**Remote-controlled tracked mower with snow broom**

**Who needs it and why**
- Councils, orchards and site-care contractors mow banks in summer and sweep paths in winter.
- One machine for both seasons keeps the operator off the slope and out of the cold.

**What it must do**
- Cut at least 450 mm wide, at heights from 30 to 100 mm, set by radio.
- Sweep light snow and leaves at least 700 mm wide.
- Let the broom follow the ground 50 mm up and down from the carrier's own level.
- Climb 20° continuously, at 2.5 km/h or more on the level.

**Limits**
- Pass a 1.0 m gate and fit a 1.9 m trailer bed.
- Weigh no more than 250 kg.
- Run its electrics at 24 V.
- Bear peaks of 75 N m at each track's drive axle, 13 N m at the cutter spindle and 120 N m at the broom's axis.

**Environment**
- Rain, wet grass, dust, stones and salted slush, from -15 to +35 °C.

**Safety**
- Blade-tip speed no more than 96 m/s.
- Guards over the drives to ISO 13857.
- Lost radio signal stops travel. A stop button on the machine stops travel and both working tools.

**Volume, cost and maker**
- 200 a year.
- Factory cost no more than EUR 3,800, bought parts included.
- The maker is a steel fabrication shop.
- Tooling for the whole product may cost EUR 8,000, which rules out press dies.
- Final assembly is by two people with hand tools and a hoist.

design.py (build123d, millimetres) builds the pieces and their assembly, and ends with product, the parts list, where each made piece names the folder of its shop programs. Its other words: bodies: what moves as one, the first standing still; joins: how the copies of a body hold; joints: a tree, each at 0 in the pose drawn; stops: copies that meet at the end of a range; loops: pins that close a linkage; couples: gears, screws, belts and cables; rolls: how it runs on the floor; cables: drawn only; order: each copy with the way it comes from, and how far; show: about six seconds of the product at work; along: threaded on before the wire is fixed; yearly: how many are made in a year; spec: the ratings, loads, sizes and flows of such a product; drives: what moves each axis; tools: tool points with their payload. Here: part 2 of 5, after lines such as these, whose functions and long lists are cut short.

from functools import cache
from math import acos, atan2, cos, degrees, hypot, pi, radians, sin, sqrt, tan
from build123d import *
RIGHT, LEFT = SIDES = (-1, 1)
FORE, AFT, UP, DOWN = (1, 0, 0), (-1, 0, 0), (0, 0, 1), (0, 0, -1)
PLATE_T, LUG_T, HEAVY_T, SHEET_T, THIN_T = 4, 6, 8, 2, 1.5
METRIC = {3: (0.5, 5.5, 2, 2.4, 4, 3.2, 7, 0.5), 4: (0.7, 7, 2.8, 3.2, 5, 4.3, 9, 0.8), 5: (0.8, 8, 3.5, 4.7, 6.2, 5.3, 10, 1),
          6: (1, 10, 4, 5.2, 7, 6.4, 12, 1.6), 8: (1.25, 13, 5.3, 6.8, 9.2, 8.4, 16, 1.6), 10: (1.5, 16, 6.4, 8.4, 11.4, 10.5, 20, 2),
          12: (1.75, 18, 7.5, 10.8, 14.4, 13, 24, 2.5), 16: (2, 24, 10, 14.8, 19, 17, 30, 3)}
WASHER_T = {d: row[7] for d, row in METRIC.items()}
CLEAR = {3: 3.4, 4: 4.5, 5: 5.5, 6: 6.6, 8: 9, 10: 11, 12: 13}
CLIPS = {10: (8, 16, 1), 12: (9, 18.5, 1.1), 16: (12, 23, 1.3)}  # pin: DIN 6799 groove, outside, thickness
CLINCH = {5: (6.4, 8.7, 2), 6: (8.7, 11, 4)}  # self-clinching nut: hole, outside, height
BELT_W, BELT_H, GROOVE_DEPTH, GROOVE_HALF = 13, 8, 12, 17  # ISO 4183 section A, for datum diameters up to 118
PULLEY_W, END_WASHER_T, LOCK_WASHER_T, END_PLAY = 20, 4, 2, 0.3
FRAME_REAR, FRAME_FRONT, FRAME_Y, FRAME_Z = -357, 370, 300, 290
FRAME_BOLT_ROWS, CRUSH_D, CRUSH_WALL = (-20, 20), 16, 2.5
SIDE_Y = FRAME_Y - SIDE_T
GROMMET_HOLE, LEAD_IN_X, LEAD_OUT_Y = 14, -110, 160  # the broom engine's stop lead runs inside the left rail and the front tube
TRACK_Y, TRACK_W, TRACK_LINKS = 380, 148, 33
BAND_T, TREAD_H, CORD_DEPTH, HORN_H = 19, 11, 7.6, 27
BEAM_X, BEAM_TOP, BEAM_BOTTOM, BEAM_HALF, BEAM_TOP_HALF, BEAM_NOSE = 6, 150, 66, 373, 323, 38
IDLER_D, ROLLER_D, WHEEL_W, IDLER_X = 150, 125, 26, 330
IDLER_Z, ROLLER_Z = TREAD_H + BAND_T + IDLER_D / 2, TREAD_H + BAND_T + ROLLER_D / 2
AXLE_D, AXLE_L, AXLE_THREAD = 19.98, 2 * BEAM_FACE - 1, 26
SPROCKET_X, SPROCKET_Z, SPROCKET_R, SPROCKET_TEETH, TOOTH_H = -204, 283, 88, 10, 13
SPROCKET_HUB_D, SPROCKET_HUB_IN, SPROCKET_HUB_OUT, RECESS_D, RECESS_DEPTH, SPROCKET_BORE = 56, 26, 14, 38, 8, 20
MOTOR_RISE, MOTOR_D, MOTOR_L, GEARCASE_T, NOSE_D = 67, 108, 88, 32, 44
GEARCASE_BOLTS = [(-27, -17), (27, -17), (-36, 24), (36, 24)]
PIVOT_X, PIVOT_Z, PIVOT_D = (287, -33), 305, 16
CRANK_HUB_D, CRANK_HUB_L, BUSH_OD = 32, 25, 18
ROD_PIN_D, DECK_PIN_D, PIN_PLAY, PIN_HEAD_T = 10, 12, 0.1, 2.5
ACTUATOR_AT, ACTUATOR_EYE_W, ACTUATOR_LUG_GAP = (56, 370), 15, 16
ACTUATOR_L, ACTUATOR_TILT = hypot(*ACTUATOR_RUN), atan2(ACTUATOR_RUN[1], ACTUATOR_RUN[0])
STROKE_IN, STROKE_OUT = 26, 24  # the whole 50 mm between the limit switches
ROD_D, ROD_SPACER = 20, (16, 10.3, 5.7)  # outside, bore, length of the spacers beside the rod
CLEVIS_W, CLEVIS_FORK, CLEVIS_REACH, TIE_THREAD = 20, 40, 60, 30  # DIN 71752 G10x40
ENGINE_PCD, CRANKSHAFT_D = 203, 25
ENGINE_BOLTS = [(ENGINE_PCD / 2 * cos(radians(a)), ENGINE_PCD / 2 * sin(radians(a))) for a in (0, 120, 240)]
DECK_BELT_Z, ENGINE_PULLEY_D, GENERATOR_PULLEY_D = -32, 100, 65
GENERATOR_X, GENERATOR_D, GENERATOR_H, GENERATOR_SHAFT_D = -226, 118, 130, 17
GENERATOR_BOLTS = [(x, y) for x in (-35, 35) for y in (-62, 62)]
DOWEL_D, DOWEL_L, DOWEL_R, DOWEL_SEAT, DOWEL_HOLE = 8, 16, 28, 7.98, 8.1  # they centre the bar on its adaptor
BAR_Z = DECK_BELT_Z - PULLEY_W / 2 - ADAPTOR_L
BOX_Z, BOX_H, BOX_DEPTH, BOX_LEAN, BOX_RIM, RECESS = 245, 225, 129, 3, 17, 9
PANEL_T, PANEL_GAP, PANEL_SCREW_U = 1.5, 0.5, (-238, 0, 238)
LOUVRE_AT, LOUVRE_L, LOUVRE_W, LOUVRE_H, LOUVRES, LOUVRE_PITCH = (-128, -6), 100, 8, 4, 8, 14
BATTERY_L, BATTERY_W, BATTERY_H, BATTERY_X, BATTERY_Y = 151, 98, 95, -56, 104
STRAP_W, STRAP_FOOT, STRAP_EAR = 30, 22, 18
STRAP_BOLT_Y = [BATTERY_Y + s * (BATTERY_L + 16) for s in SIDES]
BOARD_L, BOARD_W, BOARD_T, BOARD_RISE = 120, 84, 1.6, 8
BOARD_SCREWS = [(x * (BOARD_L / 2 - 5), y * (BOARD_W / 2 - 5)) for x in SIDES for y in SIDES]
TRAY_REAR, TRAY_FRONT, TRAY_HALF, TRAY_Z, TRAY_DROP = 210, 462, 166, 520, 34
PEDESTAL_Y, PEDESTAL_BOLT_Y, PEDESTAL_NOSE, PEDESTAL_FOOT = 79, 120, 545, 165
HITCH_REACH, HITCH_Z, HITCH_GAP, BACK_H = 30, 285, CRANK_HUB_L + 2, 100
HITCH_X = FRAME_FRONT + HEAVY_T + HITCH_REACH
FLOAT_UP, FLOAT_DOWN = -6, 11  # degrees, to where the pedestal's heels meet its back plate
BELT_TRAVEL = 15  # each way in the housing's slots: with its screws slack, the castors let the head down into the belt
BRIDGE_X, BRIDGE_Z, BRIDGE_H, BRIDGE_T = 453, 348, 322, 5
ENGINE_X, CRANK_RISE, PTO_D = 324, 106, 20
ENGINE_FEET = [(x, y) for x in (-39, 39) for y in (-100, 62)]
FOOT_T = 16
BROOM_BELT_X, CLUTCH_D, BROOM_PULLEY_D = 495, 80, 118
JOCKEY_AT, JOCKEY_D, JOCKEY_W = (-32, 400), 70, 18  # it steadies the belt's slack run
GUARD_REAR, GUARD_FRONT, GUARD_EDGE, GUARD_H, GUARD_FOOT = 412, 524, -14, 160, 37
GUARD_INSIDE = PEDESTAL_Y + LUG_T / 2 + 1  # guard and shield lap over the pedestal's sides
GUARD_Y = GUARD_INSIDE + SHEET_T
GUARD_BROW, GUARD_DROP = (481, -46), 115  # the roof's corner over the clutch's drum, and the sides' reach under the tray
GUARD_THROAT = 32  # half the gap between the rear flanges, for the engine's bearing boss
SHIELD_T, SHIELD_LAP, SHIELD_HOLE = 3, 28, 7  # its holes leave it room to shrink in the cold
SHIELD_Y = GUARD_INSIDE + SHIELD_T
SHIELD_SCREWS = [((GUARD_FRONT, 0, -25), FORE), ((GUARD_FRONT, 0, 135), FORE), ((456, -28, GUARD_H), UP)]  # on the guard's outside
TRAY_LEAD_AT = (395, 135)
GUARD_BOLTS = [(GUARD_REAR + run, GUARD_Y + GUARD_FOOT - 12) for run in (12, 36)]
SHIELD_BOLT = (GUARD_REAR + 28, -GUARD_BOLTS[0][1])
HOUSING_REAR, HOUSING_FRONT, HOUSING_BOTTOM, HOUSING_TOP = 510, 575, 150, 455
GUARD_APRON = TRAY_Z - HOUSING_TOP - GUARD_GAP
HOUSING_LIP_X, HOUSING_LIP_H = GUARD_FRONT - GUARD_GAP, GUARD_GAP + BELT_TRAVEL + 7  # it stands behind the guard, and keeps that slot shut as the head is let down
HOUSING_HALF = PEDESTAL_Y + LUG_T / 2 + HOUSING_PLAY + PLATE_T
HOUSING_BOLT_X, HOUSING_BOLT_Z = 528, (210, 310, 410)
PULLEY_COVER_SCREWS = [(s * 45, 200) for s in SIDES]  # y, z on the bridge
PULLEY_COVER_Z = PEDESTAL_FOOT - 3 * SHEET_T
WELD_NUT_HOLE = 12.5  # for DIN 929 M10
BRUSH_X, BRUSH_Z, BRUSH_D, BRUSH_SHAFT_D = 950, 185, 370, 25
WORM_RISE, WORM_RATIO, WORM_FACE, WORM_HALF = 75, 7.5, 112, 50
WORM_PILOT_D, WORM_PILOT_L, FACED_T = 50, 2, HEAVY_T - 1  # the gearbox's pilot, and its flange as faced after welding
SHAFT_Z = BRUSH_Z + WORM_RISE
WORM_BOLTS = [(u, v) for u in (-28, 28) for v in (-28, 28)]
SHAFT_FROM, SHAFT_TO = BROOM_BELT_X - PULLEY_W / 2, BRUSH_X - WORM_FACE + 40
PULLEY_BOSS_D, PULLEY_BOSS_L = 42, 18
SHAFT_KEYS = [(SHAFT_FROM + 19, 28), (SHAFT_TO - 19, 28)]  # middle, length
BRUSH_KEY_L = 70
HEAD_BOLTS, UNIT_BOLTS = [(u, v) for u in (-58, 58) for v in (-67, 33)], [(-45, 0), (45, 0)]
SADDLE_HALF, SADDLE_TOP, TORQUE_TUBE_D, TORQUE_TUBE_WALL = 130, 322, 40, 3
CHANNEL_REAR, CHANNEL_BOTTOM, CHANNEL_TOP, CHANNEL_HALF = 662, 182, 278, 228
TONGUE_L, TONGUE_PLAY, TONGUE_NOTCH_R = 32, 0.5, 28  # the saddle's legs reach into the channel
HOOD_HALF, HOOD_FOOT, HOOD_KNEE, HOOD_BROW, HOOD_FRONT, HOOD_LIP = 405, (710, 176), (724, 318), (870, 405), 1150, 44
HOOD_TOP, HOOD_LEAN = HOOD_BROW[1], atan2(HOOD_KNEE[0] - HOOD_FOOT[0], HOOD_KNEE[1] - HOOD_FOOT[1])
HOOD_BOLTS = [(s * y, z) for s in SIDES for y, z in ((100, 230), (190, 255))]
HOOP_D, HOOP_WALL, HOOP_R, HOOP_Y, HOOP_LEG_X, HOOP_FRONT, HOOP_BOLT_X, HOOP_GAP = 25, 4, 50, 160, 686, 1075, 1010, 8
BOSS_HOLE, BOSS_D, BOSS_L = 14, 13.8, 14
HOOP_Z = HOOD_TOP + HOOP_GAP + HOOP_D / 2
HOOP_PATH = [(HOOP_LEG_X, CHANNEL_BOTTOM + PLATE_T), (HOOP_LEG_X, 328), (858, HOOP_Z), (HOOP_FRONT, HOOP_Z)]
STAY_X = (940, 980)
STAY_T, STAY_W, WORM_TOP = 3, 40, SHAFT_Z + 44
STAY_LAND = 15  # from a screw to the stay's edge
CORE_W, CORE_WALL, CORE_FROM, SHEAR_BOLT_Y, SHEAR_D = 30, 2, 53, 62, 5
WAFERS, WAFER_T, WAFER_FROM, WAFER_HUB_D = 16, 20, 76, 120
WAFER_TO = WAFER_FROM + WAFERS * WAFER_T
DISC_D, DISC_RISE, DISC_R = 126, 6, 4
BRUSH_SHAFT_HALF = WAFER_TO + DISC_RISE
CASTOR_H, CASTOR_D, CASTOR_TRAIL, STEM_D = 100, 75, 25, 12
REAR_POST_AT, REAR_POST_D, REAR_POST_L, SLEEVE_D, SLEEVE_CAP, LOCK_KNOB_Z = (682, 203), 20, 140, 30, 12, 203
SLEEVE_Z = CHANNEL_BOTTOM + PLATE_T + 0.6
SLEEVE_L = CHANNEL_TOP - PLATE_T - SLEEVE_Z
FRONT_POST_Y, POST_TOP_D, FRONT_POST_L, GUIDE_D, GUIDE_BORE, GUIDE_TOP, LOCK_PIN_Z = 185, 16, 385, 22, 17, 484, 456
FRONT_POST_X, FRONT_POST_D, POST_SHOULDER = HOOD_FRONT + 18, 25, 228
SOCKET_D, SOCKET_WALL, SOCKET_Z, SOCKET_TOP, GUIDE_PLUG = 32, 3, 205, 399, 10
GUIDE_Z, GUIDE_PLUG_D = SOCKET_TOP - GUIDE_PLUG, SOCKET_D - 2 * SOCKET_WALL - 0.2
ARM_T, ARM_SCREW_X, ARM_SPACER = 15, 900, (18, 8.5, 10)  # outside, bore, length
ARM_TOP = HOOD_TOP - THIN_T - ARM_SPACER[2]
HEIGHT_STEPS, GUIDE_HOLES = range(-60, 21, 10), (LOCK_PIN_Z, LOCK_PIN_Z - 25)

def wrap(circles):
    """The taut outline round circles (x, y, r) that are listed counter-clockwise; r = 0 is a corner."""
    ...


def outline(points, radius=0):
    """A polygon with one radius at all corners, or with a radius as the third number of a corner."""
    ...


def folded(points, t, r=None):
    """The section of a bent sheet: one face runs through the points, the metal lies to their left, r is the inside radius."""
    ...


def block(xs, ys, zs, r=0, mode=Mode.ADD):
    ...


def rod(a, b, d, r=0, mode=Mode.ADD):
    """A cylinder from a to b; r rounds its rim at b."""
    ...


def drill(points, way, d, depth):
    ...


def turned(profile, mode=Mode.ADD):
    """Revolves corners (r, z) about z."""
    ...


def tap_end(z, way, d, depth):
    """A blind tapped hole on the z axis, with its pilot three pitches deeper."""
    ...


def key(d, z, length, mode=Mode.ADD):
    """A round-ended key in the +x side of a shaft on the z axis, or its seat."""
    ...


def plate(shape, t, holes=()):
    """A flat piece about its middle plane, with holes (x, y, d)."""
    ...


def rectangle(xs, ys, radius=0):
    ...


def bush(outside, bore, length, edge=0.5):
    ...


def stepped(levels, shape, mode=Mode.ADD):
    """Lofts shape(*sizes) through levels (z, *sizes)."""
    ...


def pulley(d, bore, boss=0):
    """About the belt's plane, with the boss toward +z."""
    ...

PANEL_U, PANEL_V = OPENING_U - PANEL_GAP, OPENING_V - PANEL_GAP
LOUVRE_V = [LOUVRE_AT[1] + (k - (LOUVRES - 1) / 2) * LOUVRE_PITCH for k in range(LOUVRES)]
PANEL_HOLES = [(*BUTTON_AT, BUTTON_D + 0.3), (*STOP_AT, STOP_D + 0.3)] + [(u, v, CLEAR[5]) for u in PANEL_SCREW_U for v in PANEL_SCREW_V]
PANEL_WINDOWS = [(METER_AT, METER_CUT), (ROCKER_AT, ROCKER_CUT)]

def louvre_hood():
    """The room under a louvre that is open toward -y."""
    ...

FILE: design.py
def make_rear_panel():
    """A shallow pan about the middle of its outer face; rim and louvres rise toward +z."""
    with BuildPart() as part:
        pan = lambda half: folded([(-half, RECESS), (-half, -PANEL_T), (half, -PANEL_T), (half, RECESS)], PANEL_T)
        extrude(Plane.XZ * pan(PANEL_U), PANEL_V - 3 * PANEL_T, both=True)
        extrude(Plane.YZ * pan(PANEL_V), PANEL_U - 3 * PANEL_T, both=True)
        with BuildSketch():
            for u, v, d in PANEL_HOLES:
                with Locations((u, v)):
                    Circle(d / 2)
            for at, size in PANEL_WINDOWS:
                with Locations(at):
                    Rectangle(*size)
            with Locations([(LOUVRE_AT[0], v) for v in LOUVRE_V]):
                Rectangle(LOUVRE_L, LOUVRE_W)
        extrude(amount=-PANEL_T, mode=Mode.SUBTRACT)
        with Locations([(LOUVRE_AT[0], v, 0) for v in LOUVRE_V]):
            add(louvre())
    return part.part


def louvre():
    with BuildPart() as part:
        add(louvre_hood())
        block((-LOUVRE_L / 2, LOUVRE_L / 2), (-LOUVRE_W / 2, LOUVRE_W / 2), (-PANEL_T, 0))
        with Locations((0, 0, -PANEL_T)):
            add(louvre_hood(), mode=Mode.SUBTRACT)
    return part.part


def make_battery_strap():
    """A hat over both batteries, with ears that reach down their long sides."""
    with BuildPart() as part:
        end, side, top = BATTERY_L + SHEET_T + 0.5, BATTERY_W / 2 + SHEET_T + 0.5, BATTERY_H + SHEET_T
        half = [(end + STRAP_FOOT, SHEET_T), (end, SHEET_T), (end, top)]
        extrude(Plane.YZ * folded(half + [(-y, z) for y, z in half[::-1]], SHEET_T), STRAP_W / 2, both=True)
        ears = folded([(side, top - STRAP_EAR), (side, top), (-side, top), (-side, top - STRAP_EAR)], SHEET_T)
        for s in SIDES:
            extrude(Plane.XZ.offset(s * BATTERY_L / 2) * ears, STRAP_W / 2, both=True)
        drill([(0, y - BATTERY_Y, 0) for y in STRAP_BOLT_Y], UP, CLINCH[5][0], SHEET_T)
    return part.part


def make_relay_board():
    with BuildPart() as part:
        Box(BOARD_L, BOARD_W, BOARD_T, align=(Align.CENTER, Align.CENTER, Align.MIN))
        with Locations(BOARD_SCREWS):
            Hole(3.2 / 2)
    return part.part


# Pedestal

def heel(angle, height):
    """The point of the pedestal that meets its back plate so high above the hitch, once it has floated by that angle."""
    turn = radians(angle)
    return HITCH_X - HITCH_REACH * cos(turn) - height * sin(turn), HITCH_Z - HITCH_REACH * sin(turn) + height * cos(turn)


def make_pedestal_side():
    """From the front tube's face, at the floor."""
    top, back = TRAY_Z - PLATE_T, FRAME_FRONT + HEAVY_T
    corners = [(TRAY_REAR, top), (TRAY_REAR, top - 26, 5), (TRAY_REAR + 22, top - 48, 5), (back, top - 52, 15), (back + 30, 425, 15), (back + 30, 360, 15),
               heel(FLOAT_UP, 48), heel(FLOAT_UP, 25), heel(FLOAT_DOWN, -20), heel(FLOAT_DOWN, -42), (back + 62, PEDESTAL_FOOT, 15), (PEDESTAL_NOSE, PEDESTAL_FOOT, 8), (PEDESTAL_NOSE, HOUSING_TOP, 8),
               (HOUSING_REAR - 8, HOUSING_TOP, 8), (TRAY_FRONT - 2, top - 36, 8), (TRAY_FRONT - 2, top)]
    holes = [(HOUSING_BOLT_X - FRAME_FRONT, z, WELD_NUT_HOLE) for z in HOUSING_BOLT_Z] + [(105, 424, 22), (HITCH_X - FRAME_FRONT, HITCH_Z, CRANK_HUB_D + 0.3)]
    return plate(outline([(x - FRAME_FRONT, *rest) for x, *rest in corners]), LUG_T, holes)


def make_pedestal_back():
    """Bolted to the front tube; it carries the hitch's lugs, and stops the pedestal's heels."""
    half = PEDESTAL_BOLT_Y + 18
    return plate(rectangle((-half, half), (-BACK_H / 2, BACK_H / 2), 8), HEAVY_T, [(s * PEDESTAL_BOLT_Y, z, CLEAR[10]) for s in SIDES for z in FRAME_BOLT_ROWS])


def make_hitch_lug():
    return plate(wrap([(-HITCH_REACH, -36, 0), (0, 0, 22), (-HITCH_REACH, 36, 0)]), LUG_T, [(0, 0, PIVOT_D + 0.3)])


def make_pedestal_bridge():
    """Braces the sides, carries the jockey, and shuts the lower pulley off from the rear."""
    with BuildSketch() as shape:
        Rectangle(2 * PEDESTAL_Y - LUG_T, BRIDGE_H)
        with Locations((JOCKEY_AT[0] + 6, JOCKEY_AT[1] - BRIDGE_Z)):
            SlotCenterToCenter(22, CLEAR[10], mode=Mode.SUBTRACT)
    return plate(shape.sketch, BRIDGE_T, [(y, z - BRIDGE_Z, 6) for y, z in PULLEY_COVER_SCREWS])


def make_pulley_cover():
    """From the bridge's rear face, at the floor: it shuts the lower pulley off from below, and leaves a slit to drain."""
    with BuildPart() as part:
        reach, top = HOUSING_REAR - 4 - BRIDGE_X + BRIDGE_T / 2, PULLEY_COVER_SCREWS[0][1] + 12
        extrude(Plane.XZ * folded([(-SHEET_T, top), (-SHEET_T, PULLEY_COVER_Z), (reach, PULLEY_COVER_Z)], SHEET_T), PEDESTAL_Y - 10, both=True)
        drill([(0, y, z) for y, z in PULLEY_COVER_SCREWS], AFT, CLEAR[6], SHEET_T)
    return part.part


def make_engine_tray():
    """About the engine's feet, on its top face."""
    with BuildPart() as part:
        rear = TRAY_REAR - ENGINE_X
        section = folded([(TRAY_HALF, -TRAY_DROP), (TRAY_HALF, 0), (-TRAY_HALF, 0), (-TRAY_HALF, -TRAY_DROP)], PLATE_T)
        extrude(Plane.YZ.offset(rear) * section, TRAY_FRONT - TRAY_REAR)
        extrude(Plane.XZ * outline([(rear, 14 - TRAY_DROP), (rear, -TRAY_DROP), (rear + 14, -TRAY_DROP)]), TRAY_HALF, both=True, mode=Mode.SUBTRACT)
        drill([(x, y, 0) for x, y in ENGINE_FEET], DOWN, CLEAR[8], PLATE_T)
        drill([(x - ENGINE_X, y, 0) for x, y in GUARD_BOLTS + [SHIELD_BOLT]], DOWN, CLEAR[6], PLATE_T)
        drill([(TRAY_LEAD_AT[0] - ENGINE_X, TRAY_LEAD_AT[1], 0)], DOWN, GROMMET_HOLE, PLATE_T)
    return part.part


def guard_side(front, foot):
    """A side wall of the guard or the shield: ahead of the tray it reaches down over the pedestal's side, and steps round the housing."""
    rear, toe, step = TRAY_FRONT + 2, HOUSING_REAR - 3, -GUARD_APRON - 3 * PLATE_T
    return outline([(rear, foot), (rear, -GUARD_DROP, 6), (toe, -GUARD_DROP, 6), (toe, step, 2), (front, step, 3), (front, foot)])


def make_belt_guard():
    """On the tray's top face: it roofs the clutch, covers its screw and the left side, where the belt runs on, and carries the shield."""
    with BuildPart() as part:
        relief = 3 * SHEET_T
        rear, front = GUARD_REAR + relief, GUARD_FRONT - relief
        extrude(Plane.YZ.offset(rear) * folded([(GUARD_Y, relief), (GUARD_Y, GUARD_H), (GUARD_EDGE, GUARD_H)], SHEET_T), front - rear)
        foot = folded([(GUARD_Y + GUARD_FOOT, SHEET_T), (GUARD_Y, SHEET_T), (GUARD_Y, relief)], SHEET_T)
        extrude(Plane.YZ.offset(GUARD_REAR) * foot, TRAY_FRONT - SHEET_T - GUARD_REAR)
        corner = folded([(GUARD_FRONT, GUARD_EDGE), (GUARD_FRONT, GUARD_Y), (front, GUARD_Y)], SHEET_T)
        extrude(Plane.XY.offset(-GUARD_APRON) * corner, GUARD_APRON + GUARD_H - relief)
        back = folded([(rear, GUARD_Y), (GUARD_REAR, GUARD_Y), (GUARD_REAR, GUARD_THROAT)], SHEET_T)
        extrude(Plane.XY.offset(relief + SHEET_T) * back, GUARD_H - 2 * relief - SHEET_T)
        roof = outline([(rear, GUARD_EDGE), (rear, GUARD_BROW[1], 6), (*GUARD_BROW, 10), (front, GUARD_EDGE)])
        extrude(Plane.XY.offset(GUARD_H) * roof, SHEET_T, dir=DOWN)
        extrude(Plane.XZ.offset(-GUARD_Y) * guard_side(front, relief), SHEET_T)
        drill([(x, y, 0) for x, y in GUARD_BOLTS], UP, CLEAR[6], SHEET_T)
        for at, way in SHIELD_SCREWS:
            drill([at], -Vector(way), CLINCH[6][0], SHEET_T)
    return part.part


def make_belt_shield():
    """Clear, UV-stabilised and proof against petrol: it shuts the right side of clutch, belt and jockey, and leaves the belt in view."""
    with BuildPart() as part:
        relief, top, nose = 2 * SHIELD_T + 1, GUARD_H + SHIELD_T, GUARD_FRONT + SHIELD_T
        rear, front, edge = GUARD_REAR + relief, nose - relief, GUARD_EDGE + SHIELD_LAP
        extrude(Plane.YZ.offset(rear) * folded([(edge, top), (-SHIELD_Y, top), (-SHIELD_Y, relief)], SHIELD_T), front - rear)
        foot = folded([(-SHIELD_Y, relief), (-SHIELD_Y, SHIELD_T), (-SHIELD_Y - GUARD_FOOT, SHIELD_T)], SHIELD_T)
        extrude(Plane.YZ.offset(rear) * foot, TRAY_FRONT - SHIELD_T - rear)
        corner = folded([(front, -SHIELD_Y), (nose, -SHIELD_Y), (nose, edge)], SHIELD_T)
        extrude(Plane.XY.offset(-GUARD_APRON) * corner, GUARD_APRON + top - relief)
        back = folded([(GUARD_REAR, -GUARD_THROAT), (GUARD_REAR, -SHIELD_Y), (rear, -SHIELD_Y)], SHIELD_T)
        extrude(Plane.XY.offset(relief) * back, top - 2 * relief)
        extrude(Plane.XZ.offset(GUARD_INSIDE) * guard_side(front, relief), SHIELD_T)
        drill([(*SHIELD_BOLT, 0)], UP, SHIELD_HOLE, SHIELD_T)
        for at, way in SHIELD_SCREWS:
            drill([at], way, SHIELD_HOLE, SHIELD_T)
    return part.part


JOCKEY_SPACER = (22, 10.5)  # outside, bore
JOCKEY_SPACER_L = BROOM_BELT_X - JOCKEY_W / 2 - 1 - BRIDGE_X - BRIDGE_T / 2


def make_jockey_spacer():
    return bush(*JOCKEY_SPACER, JOCKEY_SPACER_L)


# Broom head

def make_belt_housing():
    """About the drive shaft, on its front face."""
    with BuildPart() as part:
        rear, low, high, relief = HOUSING_REAR - HOUSING_FRONT, HOUSING_BOTTOM - SHAFT_Z, HOUSING_TOP - SHAFT_Z, 3 * PLATE_T
        sides = folded([(rear, -HOUSING_HALF), (0, -HOUSING_HALF), (0, HOUSING_HALF), (rear, HOUSING_HALF)], PLATE_T)
        extrude(Plane.XY.offset(low + relief) * sides, high - low - 2 * relief)
        lip = HOUSING_LIP_X - HOUSING_FRONT
        extrude(Plane.XZ * folded([(rear, low), (0, low), (0, high), (lip, high), (lip, high + HOUSING_LIP_H)], PLATE_T), HOUSING_HALF - relief, both=True)
        drill([(0, 0, 0)], AFT, 26, PLATE_T)
        drill([(0, u, v) for u, v in HEAD_BOLTS + UNIT_BOLTS], AFT, CLEAR[10], PLATE_T)
        with BuildSketch(Plane.XZ):
            with Locations([(HOUSING_BOLT_X - HOUSING_FRONT, z - SHAFT_Z) for z in HOUSING_BOLT_Z]):
                SlotCenterToCenter(2 * BELT_TRAVEL, CLEAR[10], rotation=90)
        extrude(amount=HOUSING_HALF, both=True, mode=Mode.SUBTRACT)
    return part.part


def make_head_flange():
    shape = rectangle((-SADDLE_HALF - 6, SADDLE_HALF + 6), (CHANNEL_BOTTOM - 8 - SHAFT_Z, SADDLE_TOP + 6 - SHAFT_Z), 8)
    return plate(shape, LUG_T, [(0, 0, 26)] + [(u, v, CLEAR[10]) for u, v in HEAD_BOLTS + UNIT_BOLTS])


def make_head_saddle():
    """Each leg ends in a forked tongue, which stands between the channel's flanges and is welded to both, on both sides."""
    with BuildPart() as part:
        low, high, length = CHANNEL_BOTTOM - SHAFT_Z, SADDLE_TOP - SHAFT_Z, CHANNEL_REAR - HOUSING_FRONT - LUG_T
        section = folded([(SADDLE_HALF, low), (SADDLE_HALF, high), (-SADDLE_HALF, high), (-SADDLE_HALF, low)], PLATE_T)
        extrude(Plane.YZ * section, length)
        foot, top = low + PLATE_T + TONGUE_PLAY, CHANNEL_TOP - SHAFT_Z - PLATE_T - TONGUE_PLAY
        with BuildSketch(*[Plane.XZ.offset(s * (SADDLE_HALF - PLATE_T / 2)) for s in SIDES]):
            add(rectangle((length, length + TONGUE_L), (foot, top)))
            with Locations((length + TONGUE_L, (foot + top) / 2)):
                Circle(TONGUE_NOTCH_R, mode=Mode.SUBTRACT)
        extrude(amount=PLATE_T / 2, both=True)
    return part.part


TORQUE_TUBE_L = BRUSH_X - WORM_FACE - FACED_T - HOUSING_FRONT - LUG_T


def make_torque_tube():
    return bush(TORQUE_TUBE_D, TORQUE_TUBE_D - 2 * TORQUE_TUBE_WALL, TORQUE_TUBE_L, 0)


def gearbox_flange_blank():
    return plate(rectangle((-40, 40), (-40, 40), 8), HEAVY_T, [(0, 0, 26)] + [(u, v, CLEAR[8]) for u, v in WORM_BOLTS])


FLANGE_FACE, PILOT_SEAT_DEPTH = FACED_T - HEAVY_T / 2, WORM_PILOT_L + 0.5


def make_gearbox_flange():
    """Faced and bored after welding, true to the head flange, so that the worm lies in line with the drive shaft's bearing."""
    with BuildPart() as part:
        add(gearbox_flange_blank())
        split(bisect_by=Plane.XY.offset(FLANGE_FACE), keep=Keep.BOTTOM)
        seat, floor = WORM_PILOT_D / 2, FLANGE_FACE - PILOT_SEAT_DEPTH
        turned([(0, floor), (seat, floor), (seat, FLANGE_FACE - 0.5), (seat + 0.5, FLANGE_FACE), (0, FLANGE_FACE)], Mode.SUBTRACT)
    return part.part


HOOD_NORMAL = Vector(cos(HOOD_LEAN), 0, -sin(HOOD_LEAN))


def on_hood(y, z, out=0):
    """A point of the hood's rear wall, or so far ahead of it."""
    return Vector(HOOD_FOOT[0] + (z - HOOD_FOOT[1]) * tan(HOOD_LEAN), y, z) + HOOD_NORMAL * out


BRUSH_AT = Vector(BRUSH_X, 0, BRUSH_Z)


def from_brush(points):
    return [(x - BRUSH_X, z - BRUSH_Z) for x, z in points]


def make_head_channel():
    """About the brush's axis; its web leans with the hood."""
    with BuildPart() as part:
        corners = [(CHANNEL_REAR, CHANNEL_BOTTOM), (on_hood(0, CHANNEL_BOTTOM).X, CHANNEL_BOTTOM), (on_hood(0, CHANNEL_TOP).X, CHANNEL_TOP), (CHANNEL_REAR, CHANNEL_TOP)]
        extrude(Plane.XZ * folded(from_brush(corners), PLATE_T), CHANNEL_HALF, both=True)
        seat = TORQUE_TUBE_D / 2 + 0.6  # a saddle for the torque tube, which runs out through the upper bend
        slot = sqrt(seat ** 2 - (CHANNEL_TOP - PLATE_T - SHAFT_Z) ** 2)  # the tube's crown stands in the upper flange, and is welded to it along both sides
        drill([on_hood(0, SHAFT_Z) - BRUSH_AT], -HOOD_NORMAL, 2 * seat, PLATE_T)
        extrude(Plane(on_hood(0, SHAFT_Z) - BRUSH_AT, x_dir=(0, 1, 0), z_dir=HOOD_NORMAL) * rectangle((-seat, seat), (0, 2 * seat)), -2 * PLATE_T, mode=Mode.SUBTRACT)
        block((CHANNEL_REAR + 42 - BRUSH_X, 0), (-seat, seat), (SHAFT_Z + PLATE_T - BRUSH_Z, CHANNEL_TOP - BRUSH_Z), mode=Mode.SUBTRACT)
        block((CHANNEL_REAR - BRUSH_X, 0), (-slot, slot), (SHAFT_Z - BRUSH_Z, CHANNEL_TOP - BRUSH_Z), mode=Mode.SUBTRACT)
        drill([on_hood(y, z) - BRUSH_AT for y, z in HOOD_BOLTS], -HOOD_NORMAL, CLEAR[8], PLATE_T)
        drill([Vector(HOOP_LEG_X, s * HOOP_Y, CHANNEL_TOP) - BRUSH_AT for s in SIDES], DOWN, HOOP_D + 0.4, PLATE_T)
        for z, d in ((CHANNEL_TOP, CLEAR[10]), (CHANNEL_BOTTOM + PLATE_T, REAR_POST_D + 0.5)):
            drill([Vector(REAR_POST_AT[0], s * REAR_POST_AT[1], z) - BRUSH_AT for s in SIDES], DOWN, d, PLATE_T)
    return part.part


HOOP_POINTS = [(x, -HOOP_Y, z) for x, z in from_brush(HOOP_PATH)] + [(x, HOOP_Y, z) for x, z in from_brush(HOOP_PATH[::-1])]


def make_hoop():
    with BuildPart() as part:
        with BuildLine():
            FilletPolyline(*HOOP_POINTS, radius=HOOP_R)
        with BuildSketch(Plane(HOOP_POINTS[0])):
            Circle(HOOP_D / 2)
            Circle(HOOP_D / 2 - HOOP_WALL, mode=Mode.SUBTRACT)
        sweep()
        drill([Vector(HOOP_BOLT_X, s * HOOP_Y, HOOP_Z + HOOP_D) - BRUSH_AT for s in SIDES], DOWN, BOSS_HOLE, 2 * HOOP_D)
        drill([Vector(ARM_SCREW_X, s * HOOP_Y, HOOP_Z) - BRUSH_AT for s in SIDES], DOWN, BOSS_HOLE, HOOP_D)
    return part.part


HOOP_SLEEVE_WALL = (BOSS_HOLE - CLEAR[8]) / 2


def make_hoop_sleeve():
    """Holds the hoop off the hood, and keeps the bolt from squeezing it."""
    return bush(BOSS_HOLE, CLEAR[8], HOOP_GAP + HOOP_D, 0)

def make_threaded_boss():
    with BuildPart() as part:
        Cylinder(BOSS_D / 2, BOSS_L, align=(Align.CENTER, Align.CENTER, Align.MIN))
        chamfer(part.edges().filter_by(GeomType.CIRCLE), 0.5)
        Hole(8 / 2)
    return part.part


def make_hood():
    with BuildPart() as part:
        corners = [(HOOD_FRONT, HOOD_TOP - HOOD_LIP), (HOOD_FRONT, HOOD_TOP), HOOD_BROW, HOOD_KNEE, HOOD_FOOT]
        extrude(Plane.XZ * folded(from_brush(corners), THIN_T), HOOD_HALF, both=True)
        notch = Plane(on_hood(0, SHAFT_Z) - BRUSH_AT, x_dir=(0, 1, 0), z_dir=HOOD_NORMAL)
        extrude(notch * rectangle((-44, 44), (-95, 42), 10), THIN_T, mode=Mode.SUBTRACT)
        drill([on_hood(y, z) - BRUSH_AT for y, z in HOOD_BOLTS], HOOD_NORMAL, CLEAR[8], THIN_T)
        top = [(x, s * HOOP_Y) for x in (ARM_SCREW_X, HOOP_BOLT_X) for s in SIDES] + [(x, 0) for x in STAY_X]
        drill([Vector(x, y, HOOD_TOP) - BRUSH_AT for x, y in top], DOWN, CLEAR[8], THIN_T)
        for s in SIDES:  # notches for the castor arms
            extrude(Plane.YZ.offset(HOOD_FRONT - BRUSH_X) * Pos(s * FRONT_POST_Y, ARM_TOP - BRUSH_Z) * rectangle((-36, 36), (-HOOD_LIP, 1), 2), -THIN_T, mode=Mode.SUBTRACT)
    return part.part


def make_gearbox_stay():
    with BuildPart() as part:
        low, high, start = WORM_TOP - BRUSH_Z, HOOD_TOP - THIN_T - BRUSH_Z, STAY_X[0] - STAY_LAND - BRUSH_X
        section = folded([(STAY_LAND, high), (STAY_LAND - STAY_W, high), (STAY_LAND - STAY_W, low), (STAY_LAND, low)], STAY_T)
        extrude(Plane.YZ.offset(start) * section, STAY_X[1] - STAY_X[0] + 2 * STAY_LAND)
        drill([(x - BRUSH_X, 0, low) for x in STAY_X], UP, CLEAR[8], STAY_T)
        drill([(x - BRUSH_X, 0, high) for x in STAY_X], DOWN, CLEAR[8], STAY_T)
    return part.part


def make_broom_pulley():
    return pulley(BROOM_PULLEY_D, PTO_D, PULLEY_BOSS_L)


SHAFT_PLAY = 0.04


def make_drive_shaft():
    with BuildPart() as part:
        Cylinder((PTO_D - SHAFT_PLAY) / 2, SHAFT_TO - SHAFT_FROM, align=(Align.CENTER, Align.CENTER, Align.MIN))
        chamfer(part.edges().filter_by(GeomType.CIRCLE), 1)
        for x, length in SHAFT_KEYS:
            key(PTO_D, x - SHAFT_FROM, length, Mode.SUBTRACT)
    return part.part


def make_brush_shaft():
    with BuildPart() as part:
        Cylinder((BRUSH_SHAFT_D - SHAFT_PLAY) / 2, 2 * BRUSH_SHAFT_HALF)
        chamfer(part.edges().filter_by(GeomType.CIRCLE), 1)
        key(BRUSH_SHAFT_D, 0, BRUSH_KEY_L, Mode.SUBTRACT)
        drill([(-BRUSH_SHAFT_D, 0, s * SHEAR_BOLT_Y) for s in SIDES], FORE, CLEAR[SHEAR_D], 2 * BRUSH_SHAFT_D)
        for s in SIDES:
            tap_end(s * BRUSH_SHAFT_HALF, -s, 10, AXLE_THREAD)
    return part.part


CORE_L = WAFER_TO - 2 - CORE_FROM


def make_brush_core():
    with BuildPart() as part:
        with BuildSketch():
            RectangleRounded(CORE_W, CORE_W, 2 * CORE_WALL)
            RectangleRounded(CORE_W - 2 * CORE_WALL, CORE_W - 2 * CORE_WALL, CORE_WALL, mode=Mode.SUBTRACT)
        extrude(amount=CORE_L)
        drill([(-CORE_W, 0, SHEAR_BOLT_Y - CORE_FROM)], FORE, CLEAR[SHEAR_D], 2 * CORE_W)
    return part.part


def make_core_plate():
    with BuildSketch() as shape:
        Circle(WAFER_HUB_D / 2)
        RectangleRounded(CORE_W + 0.4, CORE_W + 0.4, 2 * CORE_WALL, mode=Mode.SUBTRACT)
    return plate(shape.sketch, PLATE_T)


DISC_PROFILE = [(CLEAR[10] / 2, 0), (30, 0), (40, DISC_RISE / 2), (48, DISC_RISE / 2), (56, DISC_RISE), (DISC_D / 2, DISC_RISE)]


def make_brush_disc():
    """A dished disc about the end of the shaft; z points toward the brush."""
    with BuildPart() as part:
        revolve(Plane.XZ * folded(DISC_PROFILE[::-1], SHEET_T, DISC_R), Axis.Z)
    return part.part


def make_rear_post():
    with BuildPart() as part:
        Cylinder(REAR_POST_D / 2, REAR_POST_L, align=(Align.CENTER, Align.CENTER, Align.MIN))
        chamfer(part.edges().filter_by(GeomType.CIRCLE), 1)
        tap_end(0, 1, STEM_D, AXLE_THREAD)
    return part.part


FRONT_POST_HOLES = [LOCK_PIN_Z - CASTOR_H + step for step in HEIGHT_STEPS]


def make_front_post():
    """Its thick leg bears in the socket, and takes the tracks' whole push; the thin top only holds the lock pin."""
    with BuildPart() as part:
        leg, top = FRONT_POST_D / 2, POST_TOP_D / 2
        turned([(0, 0), (leg - 1, 0), (leg, 1), (leg, POST_SHOULDER - leg + top), (top, POST_SHOULDER), (top, FRONT_POST_L - 1), (top - 1, FRONT_POST_L), (0, FRONT_POST_L)])
        tap_end(0, 1, STEM_D, AXLE_THREAD)
        drill([(0, -POST_TOP_D, z) for z in FRONT_POST_HOLES], (0, 1, 0), CLEAR[6], 2 * POST_TOP_D)
    return part.part


SLEEVE_BORE = REAR_POST_D + 0.5


def make_post_sleeve():
    with BuildPart() as part:
        bore, outside, floor = SLEEVE_BORE / 2, SLEEVE_D / 2, SLEEVE_L - SLEEVE_CAP
        turned([(bore + 0.5, 0), (outside - 0.5, 0), (outside, 0.5), (outside, SLEEVE_L - 0.5), (outside - 0.5, SLEEVE_L), (5, SLEEVE_L),
                (5, floor + (bore - 5) / tan(radians(59))), (bore, floor), (bore, 0.5)])
        drill([(0, 0, LOCK_KNOB_Z - SLEEVE_Z)], FORE, BOSS_HOLE, SLEEVE_D)
    return part.part


def make_post_socket():
    """Passes through the castor arm, and is welded to both its faces."""
    return bush(SOCKET_D, SOCKET_D - 2 * SOCKET_WALL, SOCKET_TOP - SOCKET_Z, 0)


def make_post_guide():
    """Its foot plugs the top of the socket."""
    with BuildPart() as part:
        bore, stem, plug, top = GUIDE_BORE / 2, GUIDE_D / 2, GUIDE_PLUG_D / 2, GUIDE_TOP - GUIDE_Z
        turned([(bore + 0.5, 0), (plug - 0.5, 0), (plug, 0.5), (plug, GUIDE_PLUG), (stem, GUIDE_PLUG), (stem, top - 0.5), (stem - 0.5, top), (bore, top), (bore, 0.5)])
        drill([(0, -GUIDE_D, z - GUIDE_Z) for z in GUIDE_HOLES], (0, 1, 0), CLEAR[6], 2 * GUIDE_D)
    return part.part


def make_castor_arm():
    """About the hoop's bolt: it carries a front castor from the hoop, under the hood."""
    tail, post_at = (ARM_SCREW_X - HOOP_BOLT_X, 0), (FRONT_POST_X - HOOP_BOLT_X, FRONT_POST_Y - HOOP_Y)
    with BuildSketch() as shape:
        add(wrap([(*tail, 14), (0, 0, 36)]))
        add(wrap([(0, 0, 36), (*post_at, 30)]))
    return plate(shape.sketch, ARM_T, [(*tail, CLEAR[8]), (0, 0, CLEAR[8]), (*post_at, SOCKET_D + 0.4)])


def make_arm_spacer():
    return bush(*ARM_SPACER)


# Standard parts

def hexagon(flats, z0, z1):
    with BuildPart() as part:
        with BuildSketch(Plane.XY.offset(z0)):
            RegularPolygon(flats / 2, 6, major_radius=False)
        extrude(amount=z1 - z0)
        turned([(0, z0), (flats, z0), (flats / 2 - 0.1, z1), (0, z1)], Mode.INTERSECT)
    return part.part


def socket(at, way, d):
    """A keyed round socket for a lead's plug."""
    at, way = Vector(at), Vector(way)
    rod(at, at + way * 22, d, r=1)
    rod(at + way * 14, at + way * 22, d - 4, mode=Mode.SUBTRACT)
    rod(at + way * 14 + (d / 2 - 2, 0, 0), at + way * 21 + (d / 2 - 2, 0, 0), 2)


def make_hex_bolt(d, length):
    with BuildPart() as part:
        add(hexagon(METRIC[d][1], 0, METRIC[d][2]))
        rod((0, 0, 0), (0, 0, -length), d)
    return part.part


def make_round_screw(d, length, head_d, head_h, socket=0):
    """With a hexagon socket, or else a cross recess."""
    with BuildPart() as part:
        rod((0, 0, 0), (0, 0, head_h), head_d, r=0.7 if head_h >= d else head_h * 0.7)
        rod((0, 0, 0), (0, 0, -length), d)
        with BuildSketch(Plane.XY.offset(head_h)):
            if socket:
                RegularPolygon(socket / 2, 6, major_radius=False)
            else:
                Rectangle(d, d / 5)
                Rectangle(d / 5, d)
        extrude(amount=-head_h / 2, mode=Mode.SUBTRACT)
    return part.part


def make_nut(d, locking=False, height=None):
    with BuildPart() as part:
        add(hexagon(METRIC[d][1], 0, height or METRIC[d][3]))
        if locking:
            rod((0, 0, 0), (0, 0, METRIC[d][4]), METRIC[d][1] * 0.92, r=0.8)
        Hole(d / 2)
    return part.part


def make_clinch_nut(d):
    hole, outside, height = CLINCH[d]
    with BuildPart() as part:
        turned([(d / 2, -0.9), (hole / 2, -0.9), (hole / 2, 0), (outside / 2, 0), (outside / 2, height), (d / 2, height)])
    return part.part


def make_dowel():
    with BuildPart() as part:
        Cylinder(DOWEL_D / 2, DOWEL_L, align=(Align.CENTER, Align.CENTER, Align.MIN))
        chamfer(part.edges().filter_by(GeomType.CIRCLE), 0.8)
    return part.part


def make_weld_nut():
    with BuildPart() as part:
        add(hexagon(17, 0, 8))
        rod((0, 0, 0), (0, 0, -1.1), WELD_NUT_HOLE - 0.1)
        Hole(10 / 2)
    return part.part


def make_washer(d):
    return bush(METRIC[d][6], METRIC[d][5], WASHER_T[d], 0)


def make_clip(d):
    groove, outside, t = CLIPS[d]
    with BuildPart() as part:
        add(bush(outside, groove, t, 0))
        block((0, outside), (-0.42 * groove, 0.42 * groove), (0, t), mode=Mode.SUBTRACT)
    return part.part


def make_key(d, length):
    with BuildPart() as part:
        key(d, 0, length)
    return part.part


def make_v_belt(circles):
    with BuildPart() as part:
        path = wrap(circles).wire()
        start, way = path.position_at(0), path.tangent_at(0)
        inner = BELT_W / 2 - BELT_H * tan(radians(GROOVE_HALF))
        section = outline([(0, -BELT_W / 2), (BELT_H, -inner), (BELT_H, inner), (0, BELT_W / 2)])
        sweep(Plane(start, x_dir=Vector(UP).cross(way), z_dir=way) * section, path)
    return part.part


def make_clevis():
    """About its pin on the z axis, with the tapped shank toward +x."""
    with BuildPart() as part:
        half = CLEVIS_W / 2
        extrude(outline([(-12, -half, 6), (CLEVIS_FORK + 6, -half), (CLEVIS_FORK + 6, half), (-12, half, 6)]), half, both=True)
        rod((CLEVIS_FORK, 0, 0), (CLEVIS_REACH, 0, 0), 18)
        block((-12, CLEVIS_FORK), (-half, half), (-5, 5), mode=Mode.SUBTRACT)
        Hole(ROD_PIN_D / 2)
        drill([(CLEVIS_FORK, 0, 0)], FORE, 10, CLEVIS_REACH)
    return part.part


def make_star_knob(d, stud, size):
    with BuildPart() as part:
        with BuildSketch(Plane.XY.offset(12)):
            Circle(size / 2)
            with PolarLocations(size * 0.6, 6):
                Circle(size * 0.19, mode=Mode.SUBTRACT)
        extrude(amount=13)
        rod((0, 0, 12), (0, 0, 0), 2.4 * d, r=2)
        rod((0, 0, 0), (0, 0, -stud), d)
    return part.part


BAIL_ENDS = (-14.5, 12.5)


def make_lock_pin():
    with BuildPart() as part:
        rod((0, 0, -12), (0, 0, 26), 6, r=1.5)
        rod((0, 0, -11.5), (0, 0, -18), 8, r=1.5)
        drill([(-4, 0, z) for z in BAIL_ENDS], FORE, 2.2, 8)
    return part.part


def make_pin_bail():
    """The wire spring that hooks into both ends of the lock pin."""
    with BuildPart() as part:
        low, high = BAIL_ENDS
        with BuildLine():
            FilletPolyline((-6, 0, low), (12, 0, low), (26, 0, -23), (48, 0, -12), (48, 0, 12), (26, 0, 23), (12, 0, high), (-6, 0, high), radius=12)
        with BuildSketch(Plane((-6, 0, low), z_dir=FORE)):
            Circle(1)
        sweep()
        for x, z in zip((-4.1, -3.1), BAIL_ENDS):
            block((-6.5, x), (-1.45, 1.45), (z - 0.5, z + 0.5))
    return part.part


# Tracks

TRACK_WHEELS = [(BEAM_X - IDLER_X, IDLER_Z, IDLER_D / 2), (BEAM_X + IDLER_X, IDLER_Z, IDLER_D / 2), (SPROCKET_X, SPROCKET_Z, SPROCKET_R)]


def track_run(out):
    return wrap([(x, z, r + out) for x, z, r in TRACK_WHEELS])


def make_track():
    """In its own plane; steel links between the sprocket's pockets carry the guide horns."""
    cord, meshed = track_run(CORD_DEPTH).wire(), radians(3 * 360 / SPROCKET_TEETH)
    first = cord.param_at_point((SPROCKET_X + (SPROCKET_R + CORD_DEPTH) * cos(meshed), SPROCKET_Z + (SPROCKET_R + CORD_DEPTH) * sin(meshed)))

    def stations(phase):
        """Places on the band's inner face: x along it, y across, z outward."""
        steps = [(first + (k + phase) / TRACK_LINKS) % 1 for k in range(TRACK_LINKS)]
        return [Plane(cord @ u, x_dir=cord % u, z_dir=(cord % u).cross(Vector(UP))).offset(-CORD_DEPTH).location for u in steps]

    top = [(-6, 22), (6, 22), (8, 31), (18, 36), (16, 47), (6, 52), (5, 70), (-5, 70), (-6, 52), (-16, 47), (-18, 36), (-8, 31)]
    foot = [(-13, 9), (13, 9), (19, 20), (26, 30), (25, 54), (17, 63), (14, 73.5), (-14, 73.5), (-17, 63), (-25, 54), (-26, 30), (-19, 20)]
    with BuildPart() as link:
        for s in SIDES:
            stepped([(BAND_T - 5, foot), (BAND_T + TREAD_H, top)], lambda corners: outline([(x, s * y) for x, y in corners]))
            stepped([(-HORN_H, 7, 16, 21), (3, 15, 15, 26)], lambda half, a, b: rectangle((-half, half), sorted((s * a, s * b))))
    with BuildPart() as pocket:
        stepped([(-3, 18), (TOOTH_H + 0.5, 9)], lambda half: rectangle((-half, half), (-11, 11)))
    with BuildPart() as part:
        half = [(0, 30), (8, TRACK_W / 2), (BAND_T, TRACK_W / 2), (BAND_T, 5), (BAND_T + 3, 2)]
        path = track_run(0).wire()
        section = Plane(path @ 0, x_dir=(path % 0).cross(Vector(UP)), z_dir=path % 0) * outline(half + [(r, -y) for r, y in half[::-1]])
        sweep(section, path)
        with Locations(stations(0)):
            add(pocket.part, mode=Mode.SUBTRACT)
        with Locations(stations(0.5)):
            add(link.part)
        extrude(track_run(BAND_T + TREAD_H + 0.01), TRACK_W, both=True, mode=Mode.INTERSECT)
    return part.part


# Track gearmotor, about its shaft on the mounting face: z outward, y up

SHAFT_SHOULDER = TRACK_Y - SIDE_Y - SPROCKET_HUB_IN
SHAFT_END = TRACK_Y - SIDE_Y + SPROCKET_HUB_OUT - RECESS_DEPTH - 1


def make_gearcase():
    with BuildPart() as part:
        extrude(wrap([(-14, -8, 29), (14, -8, 29), (0, MOTOR_RISE, MOTOR_D / 2 + 3)]), -GEARCASE_T)
        fillet(part.faces().sort_by(Axis.Z)[-1].edges(), 3)
        rod((0, 0, 0), (0, 0, 42), NOSE_D, r=2)
        for angle in (30, 90, 150):
            at = Vector(46 * cos(radians(angle)), MOTOR_RISE + 46 * sin(radians(angle)))
            rod(at, at + Vector(0, 0, 2), 9, r=0.8)
        drill([(x, y, 0) for x, y in GEARCASE_BOLTS], DOWN, 8, 20)
        drill([(0, 0, -20)], UP, 25.1, 70)
    return part.part


def make_motor_can():
    with BuildPart() as part:
        rod((0, MOTOR_RISE, -GEARCASE_T), (0, MOTOR_RISE, -GEARCASE_T - MOTOR_L), MOTOR_D)
    return part.part


def make_motor_cap():
    with BuildPart() as part:
        end = -GEARCASE_T - MOTOR_L
        rod((0, MOTOR_RISE, end), (0, MOTOR_RISE, end - 12), MOTOR_D + 4, r=4)
        rod((0, MOTOR_RISE, end), (0, MOTOR_RISE, end - 30), 76, r=5)
        socket((0, MOTOR_RISE + 30, end - 21), (0, 1, 0), 18)
    return part.part


def make_motor_shaft():
    with BuildPart() as part:
        rod((0, 0, -19.9), (0, 0, SHAFT_SHOULDER), 25)
        rod((0, 0, 0), (0, 0, SHAFT_END), SPROCKET_BORE - SHAFT_PLAY, r=0.8)
        key(SPROCKET_BORE, (SHAFT_SHOULDER + SHAFT_END) / 2, 28)
        drill([(0, 0, SHAFT_END)], DOWN, 8, 22)
    return part.part


# Lift actuator, about its rear eye: x along the rod, y up

def make_actuator_case():
    with BuildPart() as part:
        end = ACTUATOR_L - STROKE_IN - 17
        extrude(wrap([(0, 0, 10), (20, -10, 0), (20, 10, 0)]), ACTUATOR_EYE_W / 2, both=True)
        across = Plane((18, 0, 0), x_dir=DOWN, z_dir=FORE)
        extrude(across * wrap([(-12, -13, 8), (12, -13, 8), (0, 38, 20)]), 30)
        fillet(part.edges().filter_by(lambda e: abs(e.center().X - 18) < 0.01 and e.center().Y > 12), 3)
        extrude(across * rectangle((-15, 15), (-18, 16), 5), end - 30)
        rod((20, 0, 0), (end, 0, 0), 28, r=2)
        rod((40, 38, 0), (140, 38, 0), 38, r=4)
        rod((26, 50, 0), (18, 64, 0), 9)
        for s in SIDES:
            for y in (-7, 5):
                block((52, end - 16), (y - 1, y + 1), sorted((s * 14, s * 16)), mode=Mode.SUBTRACT)
        drill([(end, 0, 0)], AFT, ROD_D + 0.1, 115)
        Hole(ROD_PIN_D / 2)
    return part.part


def make_actuator_rod():
    with BuildPart() as part:
        rod((ACTUATOR_L - 120, 0, 0), (ACTUATOR_L + 11, 0, 0), ROD_D, r=2)
        drill([(ACTUATOR_L, 0, -15)], UP, ROD_PIN_D + 0.2, 30)
    return part.part


# Mower engine, about its crankshaft on the mounting face

CRANKSHAFT_END, FUEL_CAP_AT = BAR_Z + 18, (-122, 76, 234)


def make_mower_crankcase():
    with BuildPart() as part:
        extrude(wrap([(x, y, 17) for x, y in ENGINE_BOLTS]), 22)
        turned([(0, -10), (25, -10), (25, 0), (85, 0), (100, 30), (100, 135, 12), (70, 150), (0, 150)])
        rod((60, 0, 95), (205, 0, 95), 72)
        for x in range(108, 200, 12):
            block((x, x + 4), (-52, 52), (45, 148))
        block((204, 240), (-42, 42), (58, 132), 12)
        rod((-40, -70, 50), (-62, -118, 128), 22, r=3)
        socket((0, -94, 70), (0, -1, 0), 18)
        rod((52, -98, 145), (52, -98, 45), 52, r=6)  # starter motor with its stud
        rod((52, -120, 95), (52, -134, 95), 6)
        rod((-90, 30, 60), (-106, 35, 60), 6)  # earth stud
        drill([(x, y, 0) for x, y in ENGINE_BOLTS], UP, 8, 18)
        drill([(0, 0, -10)], UP, 30.1, 70)
    return part.part


def make_mower_blower():
    """Fan housing, tank, air cleaner and silencer."""
    with BuildPart() as part:
        rod((0, 0, 150), (0, 0, 188), 236)
        block((-164, -90), (-122, 122), (168, 188), 8)
        block((105, 205), (56, 170), (85, 178), 14)
        block((112, 222), (-168, -56), (62, 156), 14)
        block((85, 150), (-80, 80), (150, 188))
        for x in range(128, 212, 13):
            block((x, x + 5), (-170, -164), (82, 136), mode=Mode.SUBTRACT)
    return part.part


def shroud_plan(less):
    return outline([(-172 + less, -118 + less, 45), (-105, -150 + less, 60), (25, -150 + less, 160), (168 - less, -112 + less, 45), (208 - less, -52 + less / 2, 30),
                    (208 - less, 52 - less / 2, 30), (168 - less, 112 - less, 45), (25, 150 - less, 160), (-105, 150 - less, 60), (-172 + less, 118 - less, 45)])


@cache
def make_mower_shroud():
    with BuildPart() as part:
        stepped([(188, 3), (196, 0), (222, 1), (232, 8), (238, 22)], shroud_plan)
        split(bisect_by=Plane((60, 0, 240), z_dir=(-0.13, 0, -1)))
        turned([(0, 225), (134, 225), (127, 244, 18), (104, 256), (98, 256), (98, 240), (0, 240)])
        block((-128, -90), (-22, 42), (225, 260), 16)
        drill([FUEL_CAP_AT], UP, 66, 40)
    return part.part


def make_mower_starter():
    with BuildPart() as part:
        turned([(0, 240), (97, 240), (97, 258), (90, 266, 6), (40, 268), (36, 268), (35, 270), (0, 270)])
        nose = lambda x, half, z: Plane.YZ.offset(x) * outline([(-half, z - 16), (half, z - 16), (half - 8, z, 6), (8 - half, z, 6)])
        loft([nose(70, 66, 262), nose(135, 58, 254), nose(204, 42, 230)])
        with BuildSketch(Plane.XY.offset(262)):
            for r, count in ((48, 18), (62, 24), (76, 28)):
                with PolarLocations(r, count):
                    RegularPolygon(5.5, 6)
        extrude(amount=10, mode=Mode.SUBTRACT)
        rod((-78, 10, 258), (-108, -62, 244), 22, r=4)
        rod((-96, -34, 256), (-158, -35, 243), 10)
        rod((-160, 5, 240), (-162, -72, 238), 20, r=6)
        add(make_mower_shroud(), mode=Mode.SUBTRACT)
    return part.part


def make_mower_fuel_cap():
    with BuildPart() as part:
        rod((0, 0, 0), (0, 0, 18), 46)
        rod((0, 0, 16), (0, 0, 38), 64, r=4)
        with Locations((0, 0, 27)):
            with PolarLocations(33, 10):
                Cylinder(2.5, 24, mode=Mode.SUBTRACT)
    return part.part


def make_mower_crankshaft():
    """From the deck's top face."""
    with BuildPart() as part:
        rod((0, 0, PLATE_T + 59.9), (0, 0, DECK_BELT_Z + PULLEY_W / 2), 30)
        rod((0, 0, 0), (0, 0, CRANKSHAFT_END), CRANKSHAFT_D - SHAFT_PLAY, r=0.8)
        key(CRANKSHAFT_D, -56, 63)
        drill([(0, 0, CRANKSHAFT_END)], UP, 10, 34)
    return part.part


GENERATOR_SHAFT_END = DECK_BELT_Z - PULLEY_W / 2 + 1


def make_generator_case():
    with BuildPart() as part:
        extrude(wrap([(x, y, 12) for x, y in (GENERATOR_BOLTS[k] for k in (0, 2, 3, 1))]), 16)
        rod((0, 0, 0), (0, 0, GENERATOR_H), GENERATOR_D, r=12)
        rod((0, 0, 0), (0, 0, -6), 40)
        with Locations((0, 0, 70)):
            with PolarLocations(GENERATOR_D / 2, 18):
                Box(8, 6, 70, mode=Mode.SUBTRACT)
        block((-15, 25), (-40, -15), (GENERATOR_H - 5, GENERATOR_H + 12), 2)
        drill([(x, y, 0) for x, y in GENERATOR_BOLTS], UP, 8, 16)
        drill([(0, 0, -6)], UP, 22.1, 50)
    return part.part


def make_generator_rotor():
    with BuildPart() as part:
        rod((0, 0, 43.9), (0, 0, DECK_BELT_Z + PULLEY_W / 2), 22)
        rod((0, 0, 0), (0, 0, GENERATOR_SHAFT_END), GENERATOR_SHAFT_D - SHAFT_PLAY, r=0.8)
        key(GENERATOR_SHAFT_D, DECK_BELT_Z, 16)
        drill([(0, 0, GENERATOR_SHAFT_END)], UP, 8, 22)
    return part.part


# Broom engine, about the point under its crankshaft at the base of its feet

PTO_SHOULDER, PTO_END = 118, BROOM_BELT_X + PULLEY_W / 2 - 1 - ENGINE_X
CYLINDER_TILT, PRIMER_AT = radians(25), (-110, 204, 318)


def along_cylinder(run):
    return Plane((0, run * cos(CYLINDER_TILT), CRANK_RISE + run * sin(CYLINDER_TILT)), x_dir=FORE, z_dir=(0, cos(CYLINDER_TILT), sin(CYLINDER_TILT)))


@cache
def make_broom_crankcase():
    with BuildPart() as part:
        block((-52, 54), (-113, 75), (0, FOOT_T), 3)
        case = lambda more: wrap([(-62, 30, 12 + more), (28, 30, 12 + more), (70, 135, 30 + more), (-10, 130, 68 + more), (-58, 135, 38 + more)])
        extrude(Plane.YZ.offset(-48) * case(0), 100)
        extrude(Plane.YZ.offset(52) * case(7), 14)
        block((-40, 45), (-70, 36), (10, 30))
        rod((60, 0, CRANK_RISE), (82, 0, CRANK_RISE), 150, r=14)
        rod((60, 0, CRANK_RISE), (PTO_SHOULDER - 6, 0, CRANK_RISE), 56, r=4)
        for y, z in ((-88, 40), (-100, 80), (-104, 112), (-100, 165)):
            rod((38, y, z), (74, y, z), 19, r=3)
        extrude(along_cylinder(70) * rectangle((-36, 36), (-36, 36), 20), 140)
        for run in range(104, 205, 12):
            extrude(along_cylinder(run) * rectangle((-47, 52), (-50, 50), 12), 4)
        extrude(along_cylinder(208) * rectangle((-38, 42), (-38, 38), 18), 26, taper=12)
        rod((64, -72, 34), (64, -112, 50), 24)
        for x in (-30, 60):
            rod((x, -98, 172), (x, -98, 211), 20)
            rod((x, -98, 180), (x, -98, 166), 11, r=1.5)
        rod((-30, -70, 160), (-30, -98, 184), 16)
        rod((-10, -84, 160), (60, -98, 190), 16)
        rod((8, -92, 148), (8, -114, 148), 30, r=4)
        rod((0, -110, 8), (0, -121, 8), 14, r=2)
        socket((-38, 48, 62), (0, 1, 0), 12)
        rod((-70, 178, 160), (-70, 178, 128), 44, r=10)
        rod((-70, 178, 130), (-70, 178, 116), 13, r=2)
        block((-56, -30), (130, 190), (140, 180))
        drill([(x, y, 0) for x, y in ENGINE_FEET], UP, CLEAR[8], FOOT_T)
        drill([(x, y, FOOT_T) for x, y in ENGINE_FEET], UP, 24, 28)
        drill([(PTO_SHOULDER, 0, CRANK_RISE)], AFT, 25.1, 70)
    return part.part


def make_broom_cowl():
    """Fan cowl with the recoil starter and its mitten grip."""
    with BuildPart() as part:
        cowl = lambda less: wrap([(0, CRANK_RISE, 104 - less), (52, 26, 18 - less), (112, 88, 20 - less), (104, 188, 18 - less)])
        loft([Plane.YZ.offset(x) * cowl(less) for x, less in ((-53, 0), (-88, 0), (-97, 3), (-101, 11))], ruled=True)
        rod((-53, 0, CRANK_RISE), (-48, 0, CRANK_RISE), 150)
        with BuildSketch(Plane.YZ.offset(-53)):
            with Locations((0, CRANK_RISE)):
                Circle(104)
            add(rectangle((-110, -30), (46, 168)), mode=Mode.INTERSECT)
        extrude(amount=13)
        rod((-70, -80, 140), (-70, -104, 140), 33)
        starter = outline([(-100, 0), (-100, 93), (-106, 92), (-108, 82), (-136, 76, 9), (-144, 40), (-144, 38), (-143, 37), (-143, 0)])
        revolve(Plane.XY.offset(CRANK_RISE) * starter, Axis((0, 0, CRANK_RISE), FORE))
        for angle in range(0, 360, 15):
            if 190 < angle or angle < 20:
                extrude(Plane((-120, 0, CRANK_RISE), x_dir=(0, cos(radians(angle)), sin(radians(angle))), z_dir=FORE) * rectangle((75, 84), (-3, 3)), 8, both=True, mode=Mode.SUBTRACT)
        for angle in (30, 150, 270):
            at = Vector(-104, 87 * cos(radians(angle)), CRANK_RISE + 87 * sin(radians(angle)))
            rod(at, at - Vector(9, 0, 0), 11, r=1.5)
        for y, z in ((-68, 30), (-62, 186)):
            rod((-53, y * 0.85, z + (CRANK_RISE - z) * 0.15), (-53, y, z), 16)
            rod((-53, y, z), (-64, y, z), 12, r=2)
        for z in (150, 162, 174):
            block((-103, -99), (72, 100), (z - 1.5, z + 1.5), mode=Mode.SUBTRACT)
        rod((-118, -25, 160), (-120, -42, 200), 24)
        grip = Plane((-122, -102, 216), x_dir=(0, -1, 0.2), z_dir=(0.55, 0.17, 0.85))
        with BuildSketch(grip):
            add(outline([(-88, -14, 8), (-55, -30, 20), (88, -30, 14), (88, 22, 14), (-55, 22, 20), (-88, 8, 8)]))
            add(rectangle((-56, 74), (-16, 9), 9), mode=Mode.SUBTRACT)
            with Locations([(x, y) for x in range(-40, 70, 15) for y in (8, 23)]):
                Circle(3.5, mode=Mode.SUBTRACT)
        extrude(amount=8, both=True)
        add(make_broom_crankcase(), mode=Mode.SUBTRACT)
    return part.part


def make_broom_tank():
    with BuildPart() as part:
        plan = lambda less: rectangle((-97 + less, 114 - less), (-128 + less, 72 - less), 30 - less / 2)
        stepped([(211, 26), (217, 17), (262, 8), (262.5, 0), (266, 0), (266.5, 7), (316, 14), (328, 20), (333, 34)], plan)
        for y in (-52, -26, 0):
            block((-90, -20), (y - 5, y + 5), (328, 336), mode=Mode.SUBTRACT)
        rod((35, -50, 329), (35, -50, 348), 66, r=6)
    return part.part


def make_broom_air_box():
    """Air box, heater box and silencer."""
    with BuildPart() as part:
        block((-100, 5), (112, 250), (258, 350), 14)
        extrude(Plane.XY.offset(270) * rectangle((-101.5, 6.5), (110.5, 251.5), 15), 3)
        block((-98, -58), (136, 250), (162, 270), 6)
        rod((-96, 228, 178), (-105, 228, 178), 10, r=2)
        block((-104, -90), (142, 192), (170, 225), 4)
        for z in (186, 206):
            block((-106, -98), (150, 184), (z - 4, z + 4), mode=Mode.SUBTRACT)
        rod(Vector(PRIMER_AT) + (15, 0, 0), PRIMER_AT, 58, r=3)
        block((0, 108), (84, 240), (256, 328), 16)
        for y in range(104, 225, 16):
            block((25, 88), (y, y + 6), (325, 330), mode=Mode.SUBTRACT)
        block((-60, -20), (140, 190), (180, 264))
        block((10, 60), (130, 180), (200, 260))
        add(make_broom_crankcase(), mode=Mode.SUBTRACT)
    return part.part


def make_engine_knob(d, length):
    with BuildPart() as part:
        rod((0, 0, 0), (0, 0, length), d, r=min(d, length) / 3)
        block((-d * 0.4, d * 0.4), (-3, 3), (length / 2, length + 7), 2.5)
    return part.part


def make_primer():
    with BuildPart() as part:
        turned([(0, 0), (23, 0), (23, 10), (18, 11), (16, 22, 7), (0, 24)])
    return part.part
